**Three-port cage for pluggable network modules**

**Who and why**
Makers of switches and network cards need a shielded cage that holds three SFP28 modules side by side on the host board. It guides and locks each module and closes the panel opening to radio noise. Modules are swapped by hand from the front.

**It must fit (mm)**
- Modules to INF-8074 and SFF-8432: 13.55 × 8.55, 47.5 from stop shoulder to rear, at 14.25 pitch.
- Triangular latch post under each module: 2.65 wide, 2.6 long, 0.65 high, front face 2.5 behind the shoulder. Its tip is level with the underside, in a recess. Some modules lack the recess, so the post stands 0.65 proud.
- Soldered connectors: 11.2 wide, 9.2 long, 5.4 high, starting 38.4 behind the mouth.
- Panel 0.8 to 2.6 thick, centred 4 behind the mouth. Cut-out 43.95 × 10.4, within 0.1, centred 4.98 above the board.
- Board at least 1.5 thick, front edge 10 behind the mouth, live tracks beneath the cage. Plated holes of 1.05 and 0.85; their layout follows the cage.

**Targets**
- 200,000 a year; middle price.
- Module play: at most 0.3 a side.
- A locked module holds against 90 N.
- A released module is pushed out at least 0.5, starting with 11.5 to 22 N.
- Insertion: at most 18 N, not counting that push.
- Panel contact all round, with gaps of at most 3. Vents at most 3 across.
- 1.5 W per module passes to the host's air.
- Fitted without further soldering, by a press of 2 kN.
- At most 11 above the board behind the panel, 2.5 below its top face, and 16 g.
- −55 to 105 °C; plastics to V-0.
- A place high on each side for accessory clips.

**Design reasoning**

## What the neighbours leave me

All sizes are in mm. Between neighbouring modules there is 14.25 − 13.55 = 0.70 for the wall and the play on both sides of it. A bay of 14 × 8.95 leaves 0.225 a side in width and 0.20 in height. Centred on the cut-out, its floor lies 0.5 above the board.

The loads are a 90 N pull on each lock, the push-out springs on the rear wall, and the press on the roof.

| Choice | Taken | Alternative | Why it loses |
|---|---|---|---|
| Between ports | one 0.25 sheet | three separate cages | two 0.25 walls leave 0.10 a side |
| | | cast body, 0.6 walls | leaves 0.05 a side |
| Lock | 0.35 spring strip in the floor's plane | tongue cut from the 0.25 floor | under 90 N its edge would stand only 0.21 above the floor, and a post lifted to 0.31 slips off |
| | | strip lapped under the floor | needs 0.35; only 0.25 is free above the board |
| Push-out | separate steel spring | leaf cut from the rear wall | at the same size 125,000 × 0.25 × 0.92 / 5.9² ≈ 830 MPa, too much for nickel silver, and it opens the shield |
| Panel contact | 0.06 bronze fingers | fingers cut from the 0.25 sheet | (0.25/0.06)³ = 72 times as stiff |

So the box is a folded shell, a floor and two dividers. Their sheet weighs about 5,470 mm² × 0.25 × 8.7 mg/mm³ = 11.9 g, and the other pieces add 2.1 g. Sheet of 0.30 would add 2.4 g and exceed the 16 g limit.

## A lock that sinks under the thumb but not under a pull

Each tongue starts 13.2 behind the mouth and rises 3.5° into the bay. The front edge of its window stands 0.78 above the floor, 11.1 from the root. The lip turns down at 45° and starts 0.13 below the floor's face, so an arriving post that sits in a recess pushes the tongue down.

The module rests on the contact strips' folds, 0.09 above the floor, so a recessed post is free after a drop of 0.69, or 3.6°. Stiffness is 3EI/L³ = 3 × 110,000 × 0.0243 / 11.1³ ≈ 5.9 N/mm, which gives about 4 N. A post without a recess needs 5.8° while its module is held up against the roof, and 6.9° if the module settles on the folds. The edge of a thin panel stops the tongue at about 6.5°, with some 500 MPa at the root, close to the 550 or so at which spring-temper bronze yields, so its set after many releases must be tested.

Under 90 N:
- The strips beside the window carry 90 / (2.26 × 0.35) ≈ 114 MPa.
- The foot's shoulders, rounded corners included, bear on the floor with 90 / (2 × 1.3 × 0.25) ≈ 140 MPa.
- The tongue straightens by about 0.36. The post then still overlaps it by 0.33, or by 0.11 if the module is lifted to the roof.

From the floor the pull passes through the dividers' pegs and down their pins to the board; the welds at the front ledges take a share, which I leave out.

## Pushing the module out

A locked module ends 47.1 behind the mouth, and the rear wall stands at 48.8. One steel strip, 0.23 thick, lies on that wall with two wings in each bay above the connector. The wings are pressed by 0.72 when locked and 0.92 with the module pushed home.

They taper from 5.05 high to 1.0, so a wing's stiffness is about 2EI/L³ = 2 × 193,000 × 0.00512 / 5.9³ = 9.6 N/mm. That makes 14 N a port with a rigid root. The root gives a little, so I expect about 12 N. Pushed home, the stress is near EtδL⁻² = 193,000 × 0.23 × 0.92 / 5.9² ≈ 1,170 MPa, above the 965 that full-hard 301 is sure to bear, so the strip needs a harder spring temper.

## Closing the panel's gap

The body is 43.0 × 9.45, which leaves 0.475 to the cut-out on every side. Arched fingers 0.7 high are pressed by 0.225. Each top or side finger is fixed at one end and slides on the wall at the other: 768EI/7L³ ≈ 3.3 N/mm, so about 0.7 N. A finger free at one end would give about a fifth of that.

Top and side strips are welded by a band at the mouth. Below, the latch openings break the floor's edge, so the bottom strip is held by a plate behind its fingers. A wide finger under each latch and aprons over the slits close what the latches open.

Around the connectors, a row of nine pins at 4.75 pitch runs under the rear wall and another under the floor's end.

## Into the board in one stroke

Twenty-five needle-eye pins, 1.2 wide, squeeze into the 1.05 holes. With 2 kN that allows 80 N each. They are cut in the planes of the walls and dividers, so the press's force runs straight down. The floor's nine pins are bent and have no wall above them, so they are plain, 0.6 wide, and enter the 0.85 holes freely, as do two on the side walls.

A 0.05 film under the pins' shoulders keeps the metal off the tracks, if it stays whole under the press; that is to be tested.

## Materials and processes

At 200,000 a year, progressive dies suit all the metal pieces.

| Piece | Material | Process | What it asks of the shape |
|---|---|---|---|
| Shell, floor | nickel silver 0.25, bare | progressive die | inside radius 0.3 at the main folds; reliefs where bends meet |
| Dividers (2) | nickel silver 0.25 | blanked flat | tabs 1.5 wide, folded at assembly |
| Latches (3) | phosphor bronze 0.35, nickel plated | progressive die | inside radius of twice the thickness |
| Kick-out spring | 301 spring steel 0.23 | progressive die | wings along the rolling direction; radius of four times the thickness |
| Top, side (2) and bottom springs | phosphor bronze 0.06, nickel plated | fine progressive die | radii of at least 0.12; slits wider than the sheet |
| Insulator | V-0 polycarbonate film 0.05 | die-cut | round holes, rounded corners |

No finished parts are bought in; strip and film are.

## Order of assembly

1. Lay the shell on its roof and stand the kick-out spring against the rear wall.
2. Drop in the dividers, which shut that spring in.
3. Weld the latches into the floor, then snap the floor over the shell's ramps.
4. Weld the dividers' pegs and tails and the floor's front ledges. Fold the roof tabs.
5. Fit and weld the contact springs; the bottom one comes up behind the latches' lips and slides back onto the floor's edge.
6. Push on the film.

## Check against the brief

| Target | Verdict |
|---|---|
| Pitch 14.25 | met, 14.25 nominal |
| Room for connectors | met: 1.4 free on each side, 0.3 under the wings |
| Board from 1.5 thick | met: the pins' widest part lies 0.65 to 1.35 below its top face |
| Play 0.3 a side | met: 0.225 and 0.20, less at the folds in the mouth and over the latches' feet |
| Hold 90 N | to be tested; the least overlap is the 0.11 above, from which the tolerances of tongue and module are still to be taken |
| Push-out 11.5 to 22 N, 0.5 travel | to be tested; about 12 N is close to the lower limit, which 0.03 less pressing would reach, and the push fades over its 0.72 travel; the wings must change, as said below |
| Insertion 18 N | missed by modules without a recess, whose post runs against the lip's end; the others to be tested with connectors |
| Panel gaps 3 | met: 0.55 between fingers, 1.6 round the corners |
| Vents 3 | met: 36 of 1.1 |
| 1.5 W a module | to be tested in the host's air |
| No soldering, 2 kN | no soldering: met; force to be tested |
| 11 above the board | met: 9.95 over the folded tabs |
| 2.5 below its face | met: 2.05 |
| 16 g | met: 14 g |
| −55 to 105 °C | to be tested |
| V-0 plastics | to be confirmed for the film grade at 0.05, as the rating depends on thickness |
| Clip places | met: two lugs on each side |
| Middle price | not costed; needs quotes for dies, strip and welding |

Weak spots, all still open:
- Where the panel gap is 0.1 narrower, the fingers take a slight set. They must be made longer or their arch lower, yet still touch where the gap is 0.1 wider.
- The kick-out spring works near its elastic limit. Its wings must be reshaped for more force at less stress, and their life worked out.
- A post without a recess arrives at least 0.2 below the start of the lip, so the lip may have to be pressed down by hand. A panel 2.6 thick also stops the tongue sooner, with hardly any room left to free such a post, and if the module settles on the folds, even a thin panel may stop the tongue too soon. Before release, the lip and the tongue must be reshaped so that such a module enters within the 18 N and leaves by hand in any panel from 0.8 to 2.6, and the lock still holds 90 N. All this is to be tested. The model doesn't have this change yet: it still shows the lip and the tongue as described above.
- Beside the outer connectors, a slot 8 long and 0.45 high stays open under each side wall. The wall must reach down to the film there, as the dividers do; this isn't in the model yet. It needs a radiation test.
- The press tool needs grooves for the roof tabs, which stand 0.25 proud.

design.py (build123d, millimetres) builds the pieces and their assembly, and ends with product, the parts list, where each made piece names the folder of its shop programs. Its other words: bodies: what moves as one, the first standing still; joins: how the copies of a body hold; flexible: thin and springy; order: each copy with the way it comes from, and how far; show: about six seconds of the product at work; stands: false if it is held, hung or bolted down; mounted: what a wall, door or bench holds; set: formed after fitting; bends: pressed aside as the other moves; part_of: the larger machine; limbs: a latch, tab or flap that bends as part of its piece; yearly: how many are made in a year; spec: the ratings, loads, sizes and flows of such a product.

FILE: design.py
"""Three-port ganged SFP28 cage, press-fit, with EMI springs. x runs across, y from the mouth to the rear, z up from the pins' tips."""

from math import cos, radians, sin

from build123d import *


# Bays: SFP cage to INF-8074 and SFF-8432
PORT_W, PORT_H, PORT_L = 14, 8.95, 48.8
T, R = 0.25, 0.3  # the sheet, and its inside bend radius
PITCH = PORT_W + T
BAYS = (-PITCH, 0, PITCH)
DIVIDERS = (-PITCH / 2, PITCH / 2)
SIDE = 1.5 * PITCH + T / 2  # outer face of a side wall
BOARD = 2.05  # face of the host board
FLOOR = BOARD + 0.5
CEILING = FLOOR + PORT_H
TOP = CEILING + T
RELIEF, CORNER = 0.3, 0.15
PLAY, GAP = 0.1, 0.15  # clearance between punched edges, and where a bend lies between them

# Flame-retardant insulating film, on which the pins' shoulders sit
FILM_T, FILM_OUT, FILM_FRONT, FILM_HOLE, FILM_R = 0.05, 0.8, 10.1, 0.95, 0.5
SEAT = BOARD + FILM_T
OPENING_W, OPENING = 12.2, (35.7, 47.9)  # for the SFP connector, 11.2 x 9.2 from 38.4 behind the mouth

# Press-fit pins for plated holes of 1.05, and plain EMI pins for holes of 0.85
PIN_W, PIN_NECK, PIN_TIP, PIN_BELLY, PIN_BLEND, PIN_R, SHOULDER = 1.2, 0.8, 0.5, (0.7, 1.4), 1, 0.25, 2
EYE_W, EYE_L, EYE_Z = 0.45, 1.2, 1.05
EMI_W, EMI_TIP = 0.6, 0.6
SIDE_PINS, SIDE_EMI = [16.3 + 10 * k for k in range(4)], 34.3
DIVIDER_PINS = [11.3 + 10 * k for k in range(4)]
GROUND_PINS = [k * PITCH / 3 for k in range(-4, 5)]  # press-fit pins under the rear wall and plain ones under the floor's end fence the connectors in

# Shell. Lists of legs give a flat length, then the angle and inside radius of the next bend.
VENT_D, VENT_FIRST, VENT_STEP, VENT_SPREAD, VENT_ROWS = 1.1, 11.6, 4.55, 4, 8
SEAM = 0.02  # between a corner flap and its side wall
ROOF_EDGE, REAR_EDGE, WALL_END, WALL_TOP = SIDE - T - R, SIDE + SEAM - R, PORT_L - R, CEILING - R  # where the bends begin
REAR_NECK = ROOF_EDGE - RELIEF
NOTCH_H, NOTCH_W = 0.7, 0.4
LUGS, LUG_ROOT, LUG_W, LUG_L = (18.9, 39.7), 10.3, 2.2, 1.7  # raised lugs, such as a light pipe's clip hooks under
LUG_SLIT = 0.3  # relief round a lug
LUG_LEGS = [(0.1, 50, 0.2), (0.3, -50, 0.2), (0.45, 0, 0)]
RAMP_L, RAMP_RISE, WINDOW_PLAY, CATCH_PLAY = 1.5, 14, 0.25, 0.05
RAMP_LEGS = [(0.2, RAMP_RISE, T), (RAMP_L - 0.02, 0, 0)]
CATCHES, CATCH_Z, CATCH_W = (11.4, 24.1), 5.1, 1.8  # ramps for the floor's flanges
LOCK_Y, LOCK_Z, LOCK_W = 45.9, 5.25, 1.2  # ramps for the corner flaps
FLAP_FRONT, FLAP_NOSE, FLAP_NOSE_W = 46.9, 44.1, 3.2
KEY_W, KEY_END = 1.6, 49.3  # tab of the side wall that stands through the corner
FLAP_FOLDS = ((FLOOR, LOCK_Z - KEY_W / 2 - GAP), (LOCK_Z + KEY_W / 2 + GAP, WALL_TOP - RELIEF))

# Floor
FLOOR_END = SIDE_EMI - R - T / 2
FLOOR_PIN_TOP = FLOOR - T - R
FOLD_X = SIDE - R
FLANGE_FRONT, FLANGE_STEP, FLANGE_END, STEP_TOP, FLANGE_TOP = 6.5, 9.1, 30.2, 4.1, 7.3
FOLDS = ((FLANGE_FRONT, 12.5), (20.2, 22.5), (29.2, FLANGE_END))  # where a flange hangs on the floor
LIP_H = 0.4  # low lips between the folds, on both sides of a pin's shoulder
LIPS = [span for (_, a), pin, (b, _) in zip(FOLDS, SIDE_PINS, FOLDS[1:])
        for span in ((a + NOTCH_W, pin - SHOULDER / 2 - PLAY), (pin + SHOULDER / 2 + NOTCH_W, b - RELIEF))]
LEDGES = ((0, FLANGE_FRONT - RELIEF), (FLANGE_END + NOTCH_W, SIDE_EMI - EMI_W))  # on which the side walls stand

# Divider
TAB_W, TAB_REACH, TAB_R = 1.5, 0.75, 0.2
TAB_SLOT, PIN_SLOT, SLOT_R = 0.55, 0.45, 0.1
ROOF_TABS = ((7.1, -1), (19.3, -1), (21.1, 1), (37.7, -1), (39.5, 1))  # place, and the side to which it is folded
ROOF_PEGS, FLOOR_PEGS = (2.5,), (2.5, 8.5, 14, 18, 28.5)  # they end flush, and set the bays' width
PEG_SLOT, TAIL_TOP = T + 0.05, 4.2  # a tail stands flush in a slot of the rear wall
DIVIDER_VENTS, DIVIDER_VENT_D = range(25, 46, 5), 1.5
LAP_ROOM = 0.2

# EMI springs, in spring temper. The panel's cut-out of 43.95 x 10.4 presses each finger by 0.22, with 0.65 N; its toe slides on the wall.
SPRING_T, BAND, SLIT, WELD_D = 0.06, 1.2, 0.55, 0.5
PER_BAY, PER_SIDE = 6, 4
FINGER_PITCH = PITCH / PER_BAY
SPRING_R, ARCH_H, TOE = 2 * SPRING_T, 0.7, 0.15
ARCH = (19, 30, 4)  # angles up and down, and the radius between them
LAP_L, LAP_R = 0.55, 0.14  # inside the bay; it slips over the wall with 0.03 of play
LAP_INSET, NICK = 0.55, 0.3
BOTTOM_SLITS = (3.4, 5.2)  # to each side of a bay's middle
LAP_LEGS = [(0, 180, LAP_R), (LAP_L, 0, 0)]
BOTTOM_ARCH, PLATE_END = (21, 21, 6), 9.8  # the bottom spring is welded by a plate behind its fingers, and its laps slide
SHIELD_LEGS = [(0, -32, SPRING_R), (0.2, 61, 5), (0.1, 0, 0)]  # a wide finger under each latch, which the panel presses by 0.5

# Latch for the SFP module's post, 2.65 x 2.6 x 0.65, whose face lies 2.5 behind the shoulder that stops on the mouth.
# As INF-8074 asks, the tongue stands into the bay, and so into the recess round the post; it lets go at 3.6 degrees, under about 4 N.
# It lifts a module without that recess to the roof, and frees it there at 5.8 degrees, but only at 6.9, beyond its stroke, if the module settles on the folds.
# Such a module's post also runs against the lip's end on its way in; the lip and the tongue are still to be reshaped for it.
# Its foot lies in the floor's own plane, so that no pull can draw the tongue below the floor's face
LATCH_T, LATCH_Z = 0.35, FLOOR - T  # spring temper; its underside is flush with the floor's
LATCH_ROOT, ROOT_W, LATCH_END, FOOT_W, FOOT_R = 13.2, 8, 18.2, 11, 0.8  # the shoulders of the foot bear on the floor
LATCH_W, LATCH_LIP, LATCH_TAPER, LATCH_RISE, LEAD_IN = 5.6, 5, (1.2, 2.2), 3.5, 45
LEAD_L = 0.9  # the lead-in begins below the floor's face
LATCH_LEGS = [(LATCH_END - LATCH_ROOT, -LATCH_RISE, 2 * LATCH_T), (11.6, LEAD_IN + LATCH_RISE, 2 * LATCH_T), (LEAD_L, 0, 0)]
LATCH_STROKE = 6.5  # it then lies on the edge of the host's panel, still elastic
POST_BEHIND, POST_PLAY, POST_W, POST_L, POST_R = 2.5, 0.2, 3.6, 3.6, 0.2
POST_FRONT = POST_BEHIND - LAP_R - SPRING_T - POST_PLAY  # the edge that holds the post
LATCH_GAP, GAP_L, LATCH_SLIT = 6.8, 6, 0.2  # the floor's opening at the mouth, and where it begins to follow the tongue
APRON_END = LATCH_ROOT + 2  # an apron of the bottom spring covers the slits
PLATE_WELDS = [(6.1, 7.6), (4.9, 11), (2.4, 14.5)]  # from a bay's middle; they leave the apron free to follow the tongue

# Kick-out spring to INF-8074: two wings a bay, above the connector. A latched module, 47.5 long, presses them by 0.7, with 12 N
KICK_T, KICK_BAR, KICK_HALF = 0.23, (TAIL_TOP + SEAM, 5.7), SIDE - T - PLAY  # its bar lies on the dividers' tails
KICK_STEM, KICK_POST = 1, 8.5  # its posts are shut in between the dividers and the rear wall
WING_TOP, WING_KNEE = 11.15, 0.4  # the knee's share of the length
WING_ROOT, WING_MIDDLE, WING_TIP = (6.1, WING_TOP), (7.7, WING_TOP), (9, 10)  # lower and upper edge at root, knee and tip
WING_L, WING_ANGLE, WING_R, WING_STROKE = 5.3, 22.5, 4 * KICK_T, 8.5
WING_LEGS = [(0, -WING_ANGLE, WING_R), (WING_L, WING_ANGLE, WING_R), (0.3, 0, 0)]


def patch(u0, u1, v0, v1, r=0):
    """A rectangle between its edges."""
    w, h = abs(u1 - u0), abs(v1 - v0)
    with BuildSketch() as sketch:
        with Locations(((u0 + u1) / 2, (v0 + v1) / 2)):
            RectangleRounded(w, h, r) if r else Rectangle(w, h)
    return sketch.sketch


def bent(start, heading, legs, t=T):
    """Section of a bent strip, along its middle line."""
    with BuildSketch() as section:
        with BuildLine():
            end, way = Vector(start), Vector(1, 0).rotate(Axis.Z, heading)
            for length, angle, radius in legs:
                if length:
                    end = Line(end, end + way * length) @ 1
                if angle:
                    arc = JernArc(end, way, radius + t / 2, angle)
                    end, way = arc @ 1, arc % 1
        trace(line_width=t)
    return section.sketch


def mirrored(half):
    """An outline from the corners of its right half."""
    return [*half, *[(-u, v) for u, v in reversed(half)]]


def arch(up, down, radius):
    """Legs of a finger that rises from the wall, and comes down on it again."""
    def slope(angle):
        return (ARCH_H - SPRING_T - (radius + SPRING_R + SPRING_T) * (1 - cos(radians(angle)))) / sin(radians(angle))

    return [(0, up, SPRING_R), (slope(up), -up - down, radius), (slope(down), down, SPRING_R), (TOE, 0, 0)]


def press_pin():
    """Eye-of-needle pin."""
    half = [(PIN_TIP / 2, 0), *[(PIN_W / 2, z) for z in PIN_BELLY], (PIN_NECK / 2, SEAT)]
    with BuildSketch() as pin:
        Polygon(*mirrored(half), align=None)
        fillet(pin.vertices().filter_by_position(Axis.Y, PLAY, SEAT - PLAY), PIN_BLEND)
        fillet(pin.vertices().group_by(Axis.Y)[0], PIN_R)
        with Locations((0, EYE_Z)):
            SlotOverall(EYE_L, EYE_W, rotation=90, mode=Mode.SUBTRACT)
    return pin.sketch


def shouldered_pin():
    with BuildSketch() as pin:
        add(press_pin())
        add(patch(-SHOULDER / 2, SHOULDER / 2, SEAT, FLOOR + NOTCH_H))
    return pin.sketch


def emi_pin(top=FLOOR + EMI_W):
    """Plain pin, which enters its hole without force."""
    with BuildSketch() as pin:
        add(patch(-EMI_W / 2, EMI_W / 2, EMI_TIP, top))
        fillet(pin.vertices().group_by(Axis.Y)[0], PIN_R)
    return pin.sketch


def window(width):
    """Opening whose +v edge catches on the free end of a ramp."""
    return patch(-width / 2 - WINDOW_PLAY, width / 2 + WINDOW_PLAY, -RAMP_L / 2 - WINDOW_PLAY, RAMP_L / 2 + CATCH_PLAY, CORNER)


def tab_slots(tabs):
    """Slots for both dividers' tabs; tabs that stand side by side share one."""
    reach = TAB_W / 2 + PLAY
    with BuildSketch() as slots:
        for (y, _), (after, _) in zip(tabs, tabs[1:] + tabs[-1:]):
            last = after if after - y < 2 * TAB_W else y
            with Locations([(x, 0) for x in DIVIDERS]):
                add(patch(-TAB_SLOT / 2, TAB_SLOT / 2, y - reach, last + reach, SLOT_R))
    return slots.sketch


def peg_slots(pegs):
    with BuildSketch() as slots:
        with Locations([(x, y) for x in DIVIDERS for y in pegs]):
            RectangleRounded(PEG_SLOT, TAB_W + PLAY, SLOT_R)
    return slots.sketch


def roof_plan():
    rows = [(VENT_FIRST + k * VENT_STEP, (-VENT_SPREAD, VENT_SPREAD) if k % 2 else (0,)) for k in range(VENT_ROWS)]
    with BuildSketch() as roof:
        add(patch(-ROOF_EDGE, ROOF_EDGE, 0, WALL_END - RELIEF))
        add(patch(-REAR_NECK, REAR_NECK, 0, WALL_END))
        with Locations([(bay + x, y) for bay in BAYS for y, row in rows for x in row]):
            Circle(VENT_D / 2, mode=Mode.SUBTRACT)
        add([tab_slots(ROOF_TABS), peg_slots(ROOF_PEGS)], mode=Mode.SUBTRACT)
    return roof.sketch


def side_wall():
    """In y and z, with the windows of the lugs."""
    with BuildSketch() as wall:
        add(patch(0, WALL_END - RELIEF, FLOOR, WALL_TOP))
        add(patch(0, WALL_END, FLOOR, WALL_TOP - RELIEF))
        add(patch(0, KEY_END, LOCK_Z - KEY_W / 2, LOCK_Z + KEY_W / 2, CORNER))
        add(patch(LEDGES[0][1], LEDGES[1][0], 0, FLOOR + R + PLAY, CORNER), mode=Mode.SUBTRACT)  # clears the floor's folds
        for y in (FOLDS[0][1], FOLDS[1][1], *[pin + SHOULDER / 2 for pin in SIDE_PINS[:2]]):
            add(patch(y, y + NOTCH_W, 0, FLOOR + NOTCH_H, CORNER), mode=Mode.SUBTRACT)
        add(patch(SIDE_EMI + EMI_W / 2, SIDE_PINS[2] - SHOULDER / 2, 0, FLOOR + NOTCH_H, CORNER), mode=Mode.SUBTRACT)
        with Locations([(y, 0) for y in SIDE_PINS]):
            add(shouldered_pin())
        with Locations((SIDE_EMI, 0)):
            add(emi_pin())
        with Locations([(y, LUG_ROOT) for y in LUGS]):
            add(patch(-LUG_W / 2 - LUG_SLIT, LUG_W / 2 + LUG_SLIT, -LUG_L, 0), mode=Mode.SUBTRACT)
    return wall.sketch


def rear_wall():
    """In x and z."""
    with BuildSketch() as wall:
        add(patch(-REAR_NECK, REAR_NECK, SEAT, WALL_TOP))
        add(patch(T / 2 - REAR_EDGE, REAR_EDGE - T / 2, FLOOR, WALL_TOP - RELIEF))
        for low, high in FLAP_FOLDS:
            add(patch(-REAR_EDGE, REAR_EDGE, low, high))
        with Locations([(x, 0) for x in GROUND_PINS]):
            add(press_pin())
        with Locations([(x, 0) for x in DIVIDERS]):
            add(patch(-PEG_SLOT / 2, PEG_SLOT / 2, 0, TAIL_TOP + PLAY, SLOT_R), mode=Mode.SUBTRACT)
    return wall.sketch


def flap():
    """Corner flap, in y and z."""
    with BuildSketch() as plate:
        add(patch(FLAP_FRONT, WALL_END, FLOOR, WALL_TOP - RELIEF))
        fillet(plate.vertices().group_by(Axis.X)[0], R)
        add(patch(FLAP_NOSE, WALL_END, LOCK_Z - FLAP_NOSE_W / 2, LOCK_Z + FLAP_NOSE_W / 2, R))
        with Locations((LOCK_Y, LOCK_Z)):
            add(window(LOCK_W), rotation=90, mode=Mode.SUBTRACT)
    return plate.sketch


def tongue(width, root, legs):
    """Tab bent out of a wall whose outer face is z = 0; it runs from y = root toward +y."""
    with BuildPart() as tab:
        with BuildSketch(Plane.YZ):
            add(bent((root, -T / 2), 0, legs))
        extrude(amount=width / 2, both=True)
    return tab.part


def ramp(width):
    return tongue(width, -RAMP_L / 2 - T, RAMP_LEGS)


def make_shell():
    outside = Plane.YZ.offset(SIDE)
    with BuildPart() as shell:
        # side wall, with its ramps, lugs and bend
        with BuildSketch(outside):
            add(side_wall())
            with Locations([(y, CATCH_Z) for y in CATCHES]):
                Rectangle(CATCH_W, RAMP_L, mode=Mode.SUBTRACT)
            with Locations((LOCK_Y, LOCK_Z)):
                Rectangle(RAMP_L, LOCK_W, mode=Mode.SUBTRACT)
        extrude(amount=-T)
        add([outside * Pos(y, CATCH_Z) * ramp(CATCH_W) for y in CATCHES])
        add(outside * Pos(LOCK_Y, LOCK_Z) * Rot(Z=90) * ramp(LOCK_W))
        add([outside * Pos(y, LUG_ROOT) * Rot(Z=180) * tongue(LUG_W, 0, LUG_LEGS) for y in LUGS])
        with BuildSketch(Plane.XZ):
            add(bent((SIDE - T / 2, WALL_TOP), 90, [(0, 90, R)]))
        extrude(amount=WALL_END - RELIEF, dir=(0, 1, 0))
        # corner flap
        with BuildSketch(outside.offset(SEAM)):
            add(flap())
        extrude(amount=T)
        for low, high in FLAP_FOLDS:
            with BuildSketch(Plane.XY.offset(low)):
                add(bent((SIDE + SEAM + T / 2, WALL_END), 90, [(0, 90, R)]))
            extrude(amount=high - low, dir=(0, 0, 1))
        mirror(about=Plane.YZ)
        # roof
        with BuildSketch(Plane.XY.offset(CEILING)):
            add(roof_plan())
        extrude(amount=T)
        # rear wall, with its bend
        with BuildSketch(Plane.YZ):
            add(bent((PORT_L + T / 2, WALL_TOP), 90, [(0, 90, R)]))
        extrude(amount=REAR_NECK, both=True)
        with BuildSketch(Plane.XZ.offset(-PORT_L)):
            add(rear_wall())
        extrude(amount=-T)
    return shell.part


def floor_plan():
    """With an opening for each latch, and a seat for its foot."""
    opening = [(LATCH_GAP / 2, 0), (LATCH_GAP / 2, GAP_L), (ROOT_W / 2 + LATCH_SLIT, LATCH_ROOT)]
    with BuildSketch() as plan:
        add(patch(T / 2 - FOLD_X, FOLD_X - T / 2, 0, FLOOR_END, CORNER))
        for a, b in LEDGES:
            add(patch(-SIDE, SIDE, a, b, CORNER))
        for a, b in (*FOLDS, *LIPS):
            add(patch(-FOLD_X, FOLD_X, a, b))
        with Locations([(x, 0) for x in BAYS]):
            Polygon(*mirrored(opening), align=None, mode=Mode.SUBTRACT)
            add(patch(-FOOT_W / 2 - SEAM, FOOT_W / 2 + SEAM, LATCH_ROOT, LATCH_END + SEAM, FOOT_R), mode=Mode.SUBTRACT)
        with Locations([(x, y) for x in DIVIDERS for y in DIVIDER_PINS if y < FLOOR_END]):
            RectangleRounded(PIN_SLOT, SHOULDER + 2 * PLAY, SLOT_R, mode=Mode.SUBTRACT)
        add(peg_slots(FLOOR_PEGS), mode=Mode.SUBTRACT)
    return plan.sketch


def flange():
    """In y and z, with the lips under it."""
    with BuildSketch() as plate:
        add(patch(FLANGE_FRONT, FLANGE_END, FLOOR + NOTCH_H, STEP_TOP, R))
        add(patch(FLANGE_STEP, FLANGE_END, FLOOR + NOTCH_H, FLANGE_TOP, R))
        for a, b in FOLDS:
            add(patch(a, b, FLOOR + R, STEP_TOP - R))
        for a, b in LIPS:
            add(patch(a, b, FLOOR + R, FLOOR + LIP_H))
        with Locations([(y, CATCH_Z) for y in CATCHES]):
            add(window(CATCH_W), mode=Mode.SUBTRACT)
    return plate.sketch


def make_floor():
    with BuildPart() as floor:
        with BuildSketch(Plane.YZ.offset(SIDE)):
            add(flange())
        extrude(amount=T)
        for a, b in (*FOLDS, *LIPS):
            with BuildSketch(Plane.XZ.offset(-a)):
                add(bent((FOLD_X, FLOOR - T / 2), 0, [(0, 90, R)]))
            extrude(amount=b - a, dir=(0, 1, 0))
        mirror(about=Plane.YZ)
        with BuildSketch(Plane.XY.offset(FLOOR)):
            add(floor_plan())
        extrude(amount=-T)
        # EMI pins, bent down from the rear edge; they are plain, as no wall stands over them to press them in
        for x in GROUND_PINS:
            with BuildSketch(Plane.YZ.offset(x)):
                add(bent((FLOOR_END, FLOOR - T / 2), 0, [(0, -90, R)]))
            extrude(amount=EMI_W / 2, both=True)
        with BuildSketch(Plane.XZ.offset(-SIDE_EMI)):
            with Locations([(x, 0) for x in GROUND_PINS]):
                add(emi_pin(FLOOR_PIN_TOP))
        extrude(amount=T / 2, both=True)
    return floor.part


def latch_plan(front=0):
    half = [(LATCH_LIP / 2, front), (LATCH_LIP / 2, LATCH_TAPER[0]), (LATCH_W / 2, LATCH_TAPER[1]), (ROOT_W / 2, LATCH_ROOT)]
    with BuildSketch() as plan:
        Polygon(*mirrored(half), align=None)
        add(patch(-FOOT_W / 2, FOOT_W / 2, LATCH_ROOT, LATCH_END, FOOT_R))
        Polygon((-POST_W / 2, POST_FRONT), (POST_W / 2, POST_FRONT), (0, POST_FRONT + POST_L), align=None, mode=Mode.SUBTRACT)
        fillet(plan.face().inner_wires()[0].vertices(), POST_R)
    return plan.sketch


def make_latch():
    with BuildPart() as latch:
        with BuildSketch(Plane.YZ):
            add(bent((LATCH_END, LATCH_Z + LATCH_T / 2), 180, LATCH_LEGS, LATCH_T))
        extrude(amount=FOOT_W, both=True)
        with BuildSketch():
            add(latch_plan())
        extrude(amount=TOP, mode=Mode.INTERSECT)
    return latch.part


def kick_bar():
    """In x and z, with a stem in each bay and a post behind each divider."""
    with BuildSketch() as bar:
        add(patch(-KICK_HALF, KICK_HALF, *KICK_BAR, R))
        with Locations([(x, 0) for x in BAYS]):
            add(patch(-KICK_STEM / 2, KICK_STEM / 2, KICK_BAR[1], WING_TOP))
        with Locations([(x, 0) for x in DIVIDERS]):
            add(patch(-KICK_STEM / 2, KICK_STEM / 2, KICK_BAR[0], KICK_POST, R))
    return bar.sketch


def wing_outline(bend, slope, end):
    """From the stem outward. It tapers along the straight part, which begins after the first bend."""
    rows = list(zip((0, bend, bend + WING_KNEE * slope, bend + slope, end), (WING_ROOT, WING_ROOT, WING_MIDDLE, WING_TIP, WING_TIP)))
    with BuildSketch() as outline:
        Polygon(*[(u, low) for u, (low, _) in rows], *[(u, high) for u, (_, high) in reversed(rows)], align=None)
    return outline.sketch

def make_kick_spring():
    rise = radians(WING_ANGLE)
    with BuildPart() as wing:
        with BuildSketch():
            add(bent((0, PORT_L - KICK_T / 2), 0, WING_LEGS, KICK_T))
        extrude(amount=TOP)
        with BuildSketch(Plane.XZ):
            add(wing_outline((WING_R + KICK_T / 2) * sin(rise), WING_L * cos(rise), PORT_W / 2))
        extrude(amount=-PORT_L, mode=Mode.INTERSECT)
    with BuildPart() as kick:
        with Locations([(x + KICK_STEM / 2, 0) for x in BAYS]):
            add(wing.part)
        mirror(about=Plane.YZ)
        with BuildSketch(Plane.XZ.offset(-PORT_L)):
            add(kick_bar())
        extrude(amount=KICK_T)
    return kick.part

def divider_plate():
    """In y and z, without its roof tabs. The front corners clear the springs' laps."""
    with BuildSketch() as plate:
        add(patch(0, FLOOR_END, FLOOR + LAP_ROOM, CEILING - LAP_ROOM, CORNER))
        add(patch(LAP_L + RELIEF, WALL_END - R, FLOOR, CEILING))
        add(patch(FLOOR_END + GAP, PORT_L - KICK_T - SEAM, SEAT, CEILING, R))
        add(patch(DIVIDER_PINS[-1], PORT_L + T, SEAT, TAIL_TOP, SLOT_R))
        for pegs, low, high in ((ROOF_PEGS, WALL_TOP, TOP), (FLOOR_PEGS, FLOOR - T, FLOOR + R)):
            with Locations([(y, 0) for y in pegs]):
                add(patch(-TAB_W / 2, TAB_W / 2, low, high, SLOT_R))
        with Locations([(y, 0) for y in DIVIDER_PINS]):
            add(shouldered_pin())
        with Locations([(y, (FLOOR + CEILING) / 2) for y in DIVIDER_VENTS]):
            Circle(DIVIDER_VENT_D / 2, mode=Mode.SUBTRACT)
    return plate.sketch


def tab_legs(turn):
    """A divider's tab goes through the roof, and is folded flat on it."""
    return [(T - TAB_R, turn, TAB_R), (TAB_REACH, 0, 0)]


def make_divider():
    with BuildPart() as divider:
        with BuildSketch(Plane.YZ):
            add(divider_plate())
        extrude(amount=T / 2, both=True)
        for y, side in ROOF_TABS:
            with BuildSketch(Plane.XZ.offset(-y)):
                add(bent((0, CEILING), 90, tab_legs(-90 * side)))
            extrude(amount=TAB_W / 2, both=True)
    return divider.part


def spans(half, cuts, gap):
    """What a gap at each cut leaves of a band from -half to half."""
    ends = [-half, *[x + side * gap / 2 for x in cuts for side in (-1, 1)], half]
    return list(zip(ends[::2], ends[1::2]))


def comb(count, nicks):
    """Spans of a spring's fingers, and of its laps."""
    half = (count * FINGER_PITCH - SLIT) / 2
    slits = [(k - count / 2) * FINGER_PITCH for k in range(1, count)]
    return spans(half, slits, SLIT), spans(half - LAP_INSET, nicks, NICK)


TOP_FINGERS, TOP_LAPS = comb(PER_BAY * len(BAYS), [bay + side * PITCH / 4 for bay in BAYS for side in (-1, 1)])
SIDE_FINGERS, SIDE_LAPS = comb(PER_SIDE, [0])
FINGER_LEGS, BOTTOM_LEGS = arch(*ARCH), arch(*BOTTOM_ARCH)

# The bottom spring: a shield under each latch, and beside them fingers that end in laps
HALF = TOP_FINGERS[-1][1]
BOTTOM_SPANS = spans(HALF, sorted(bay + side * x for bay in BAYS for side in (-1, 1) for x in BOTTOM_SLITS), NICK)
SHIELDS = [(a, b) for a, b in BOTTOM_SPANS if b - a > LATCH_W]
BOTTOM_FINGERS = [span for span in BOTTOM_SPANS if span not in SHIELDS]
PLATE_FRONT = BAND + bent((0, 0), 0, BOTTOM_LEGS, SPRING_T).bounding_box().size.X


def band(fingers):
    """The flat band that carries the fingers, with a plug-weld hole in front of each."""
    half = fingers[-1][1]
    with BuildSketch() as plan:
        add(patch(-half, half, 0, BAND))
        for x in [a - SLIT for a, _ in fingers[1:]] + [b for _, b in fingers[:-1]]:
            add(patch(x, x + SLIT, BAND - RELIEF, 2 * BAND, CORNER), mode=Mode.SUBTRACT)
        with Locations([((a + b) / 2, BAND / 2) for a, b in fingers]):
            Circle(WELD_D / 2, mode=Mode.SUBTRACT)
    return plan.sketch


def bottom_plate():
    """The plate behind the fingers, with an apron under each latch, and its plug-weld holes. The dividers' pins pass between the aprons."""
    with BuildSketch() as plan:
        add(patch(-HALF, HALF, PLATE_FRONT, PLATE_END))
        with Locations([(x, 0) for x in BAYS]):
            add(patch(-FOOT_W / 2, FOOT_W / 2, PLATE_FRONT, APRON_END, R))
            with Locations(mirrored(PLATE_WELDS)):
                Circle(WELD_D / 2, mode=Mode.SUBTRACT)
    return plan.sketch


def spring(flats, fingers, legs, laps, shields=()):
    """Flat bands with arched fingers on a wall whose outer face is z = 0; the laps clip round the wall's front edge."""
    with BuildPart() as strip:
        with BuildSketch():
            add(flats)
        extrude(amount=SPRING_T)
        for places, start, heading, shape in ((fingers, BAND, 0, legs), (laps, 0, 180, LAP_LEGS), (shields, PLATE_FRONT, 180, SHIELD_LEGS)):
            for a, b in places:
                with BuildSketch(Plane.YZ.offset(a)):
                    add(bent((start, SPRING_T / 2), heading, shape, SPRING_T))
                extrude(amount=b - a, dir=(1, 0, 0))
    return strip.part


def make_top_spring():
    return spring(band(TOP_FINGERS), TOP_FINGERS, FINGER_LEGS, TOP_LAPS)


def make_side_spring():
    return spring(band(SIDE_FINGERS), SIDE_FINGERS, FINGER_LEGS, SIDE_LAPS)


def make_bottom_spring():
    flats = [bottom_plate(), *[patch(a, b, 0, BAND) for a, b in BOTTOM_FINGERS]]
    return spring(flats, BOTTOM_FINGERS, BOTTOM_LEGS, BOTTOM_FINGERS, SHIELDS)


def film_plan():
    """The pins' eyes are wider than its holes, and keep it on."""
    pins = [(side * (SIDE - T / 2), y) for side in (-1, 1) for y in (*SIDE_PINS, SIDE_EMI)]
    pins += [(x, y) for x in DIVIDERS for y in DIVIDER_PINS] + [(x, y) for x in GROUND_PINS for y in (SIDE_EMI, PORT_L + T / 2)]
    with BuildSketch() as film:
        add(patch(-SIDE - FILM_OUT, SIDE + FILM_OUT, FILM_FRONT, PORT_L + T + FILM_OUT, CORNER))
        with Locations(pins):
            Circle(FILM_HOLE / 2, mode=Mode.SUBTRACT)
        with Locations([(x, 0) for x in BAYS]):
            add(patch(-OPENING_W / 2, OPENING_W / 2, *OPENING, FILM_R), mode=Mode.SUBTRACT)
    return film.sketch


def make_insulator():
    with BuildPart() as film:
        with BuildSketch():
            add(film_plan())
        extrude(amount=FILM_T)
    return film.part


if __name__ == "__main__":
    divider, latch, side_spring = make_divider(), make_latch(), make_side_spring()
    assembly = Compound(children=[
        Location() * make_shell(),  # Shell-1
        Location() * make_floor(),  # Floor-1
        *[Pos(x, 0, 0) * latch for x in BAYS],  # Latch
        *[Pos(x, 0, 0) * divider for x in DIVIDERS],  # Divider
        Location() * make_kick_spring(),  # Kick-out spring-1
        Pos(0, 0, TOP) * make_top_spring(),  # Top spring-1
        *[Pos(s * SIDE, 0, (FLOOR + CEILING) / 2) * Rot(Y=90 * s) * side_spring for s in (-1, 1)],  # Side spring
        Pos(0, 0, FLOOR - T) * Rot(Y=180) * make_bottom_spring(),  # Bottom spring-1
        Pos(0, 0, BOARD) * make_insulator(),  # Insulator-1
    ])

SHEET = {"material": "nickel silver", "finish": "nickel silver"}
SPRING = {"material": "phosphor bronze", "finish": "nickel", "flexible": True}
LATCHES = {f"latch {n}": f"Latch-{n}" for n in (1, 2, 3)}
WINGS = {f"wing {n} {name}": (side, bay + side * KICK_STEM / 2, bay + side * (PORT_W - KICK_STEM + PLAY) / 2)
         for n, bay in enumerate(BAYS, 1) for name, side in (("left", -1), ("right", 1))}

product = {
    "name": "1x3 ganged SFP28 cage",
    "yearly": 200000,
    "part_of": "network switch",
    "stands": False,
    "mounted": ["Shell-1", "Divider-1", "Divider-2"],  # by their pins, in the host's board
    "pieces": {
        "Shell": {"folder": "shell", **SHEET},
        "Floor": {"folder": "floor", **SHEET},
        "Latch": {"folder": "latch", **SPRING},
        "Divider": {"folder": "divider", **SHEET, "set": True},
        "Kick-out spring": {"folder": "kick_spring", "material": "stainless spring steel 301", "finish": "stainless steel", "flexible": True},
        "Top spring": {"folder": "top_spring", **SPRING},
        "Side spring": {"folder": "side_spring", **SPRING},
        "Bottom spring": {"folder": "bottom_spring", **SPRING},
        "Insulator": {"folder": "insulator", "material": "PC V0", "finish": "#a8a8a8 plastic", "flexible": True},
    },
    "bodies": {"cage": ["Shell-1"]},
    "joins": [  # all welds are laser welds without filler; nothing under the floor comes nearer to the film than 0.14
        *[[copy, "Floor-1", "weld"] for copy in LATCHES.values()],  # a seam round the foot, on a flat anvil
        ["Floor-1", "Shell-1", "snap"],
        ["Floor-1", "Shell-1", "weld"],  # the ledges at the mouth
        *[[f"Divider-{n}", plate, "weld"] for n in (1, 2) for plate in ("Shell-1", "Floor-1")],  # the tail and the floor's pegs
        *[[f"Divider-{n}", "Shell-1", "stake"] for n in (1, 2)],  # the tabs are folded over, not peened
        *[[strip, "Shell-1", "weld"] for strip in ("Top spring-1", "Side spring-1", "Side spring-2")],
        *[["Bottom spring-1", copy, "weld"] for copy in ("Floor-1", *LATCHES.values())],
        ["Insulator-1", "Shell-1", "snap"],  # the film dimples over the eyes of the pins, the dividers' too
    ],
    "limbs": [
        *[{"name": name, "of": copy, "box": [[-FOOT_W, 0, 0], [FOOT_W, LATCH_ROOT - RELIEF, TOP]],
           "at": [0, LATCH_ROOT, LATCH_Z + LATCH_T / 2], "axis": [1, 0, 0], "range": [0, LATCH_STROKE]}
          for name, copy in LATCHES.items()],
        *[{"name": name, "of": "Kick-out spring-1",
           "box": [[min(ends), FLOOR_END, WING_ROOT[0] - GAP], [max(ends), PORT_L + T, TOP]],
           "at": [ends[0], PORT_L - KICK_T / 2, WING_TIP[0]], "axis": [0, 0, side], "range": [0, WING_STROKE]}
          for name, (side, *ends) in WINGS.items()],
    ],
    "bends": [["Bottom spring-1", copy] for copy in LATCHES.values()],
    "order": [
        {"put": ["Shell-1"]},
        {"put": ["Kick-out spring-1"], "from": [0, 0, -1], "travel": 15},
        {"put": ["Divider-1", "Divider-2"], "from": [0, 0, -1], "travel": 15},
        {"group": "floor", "steps": [{"put": ["Floor-1"]}, {"put": list(LATCHES.values()), "from": [0, 0, 1], "travel": 5}]},
        {"put": ["@floor"], "from": [0, 0, -1], "travel": 10},
        {"put": ["Top spring-1", "Side spring-1", "Side spring-2"], "from": [0, -1, 0], "travel": 20},
        {"put": ["Bottom spring-1"], "path": [[0, -LAP_L - RELIEF, 0], [0, 0, -5]]},  # up behind the latches' lips, then back onto the floor's edge
        {"put": ["Insulator-1"], "from": [0, 0, -1], "travel": 5},
    ],
    "show": [
        {"move": {**dict.fromkeys(LATCHES, LATCH_STROKE), **dict.fromkeys(WINGS, WING_STROKE)}, "seconds": 1.5},
        {"move": dict.fromkeys(LATCHES, 0), "seconds": 1},
        {"move": dict.fromkeys(LATCHES, LATCH_STROKE), "seconds": 1.5},
        {"move": dict.fromkeys(WINGS, 0), "seconds": 1},
        {"move": dict.fromkeys(LATCHES, 0), "seconds": 1},
    ],
    "spec": {
        "mates": [["Shell-1", "SFP cage"]],
        "air": {"in": [0, -1, 0], "watts": 4.5, "rise": 15},  # three modules of 1.5 W; the host's air passes over the roof and its vents, not through the bays
        "loads": [{"on": "Latch-2", "newtons": 90, "way": [0, -1, 0], "at": [0, POST_FRONT, FLOOR + 0.6]}],  # a pull on a latched module
        "grams": 14,
    },
}
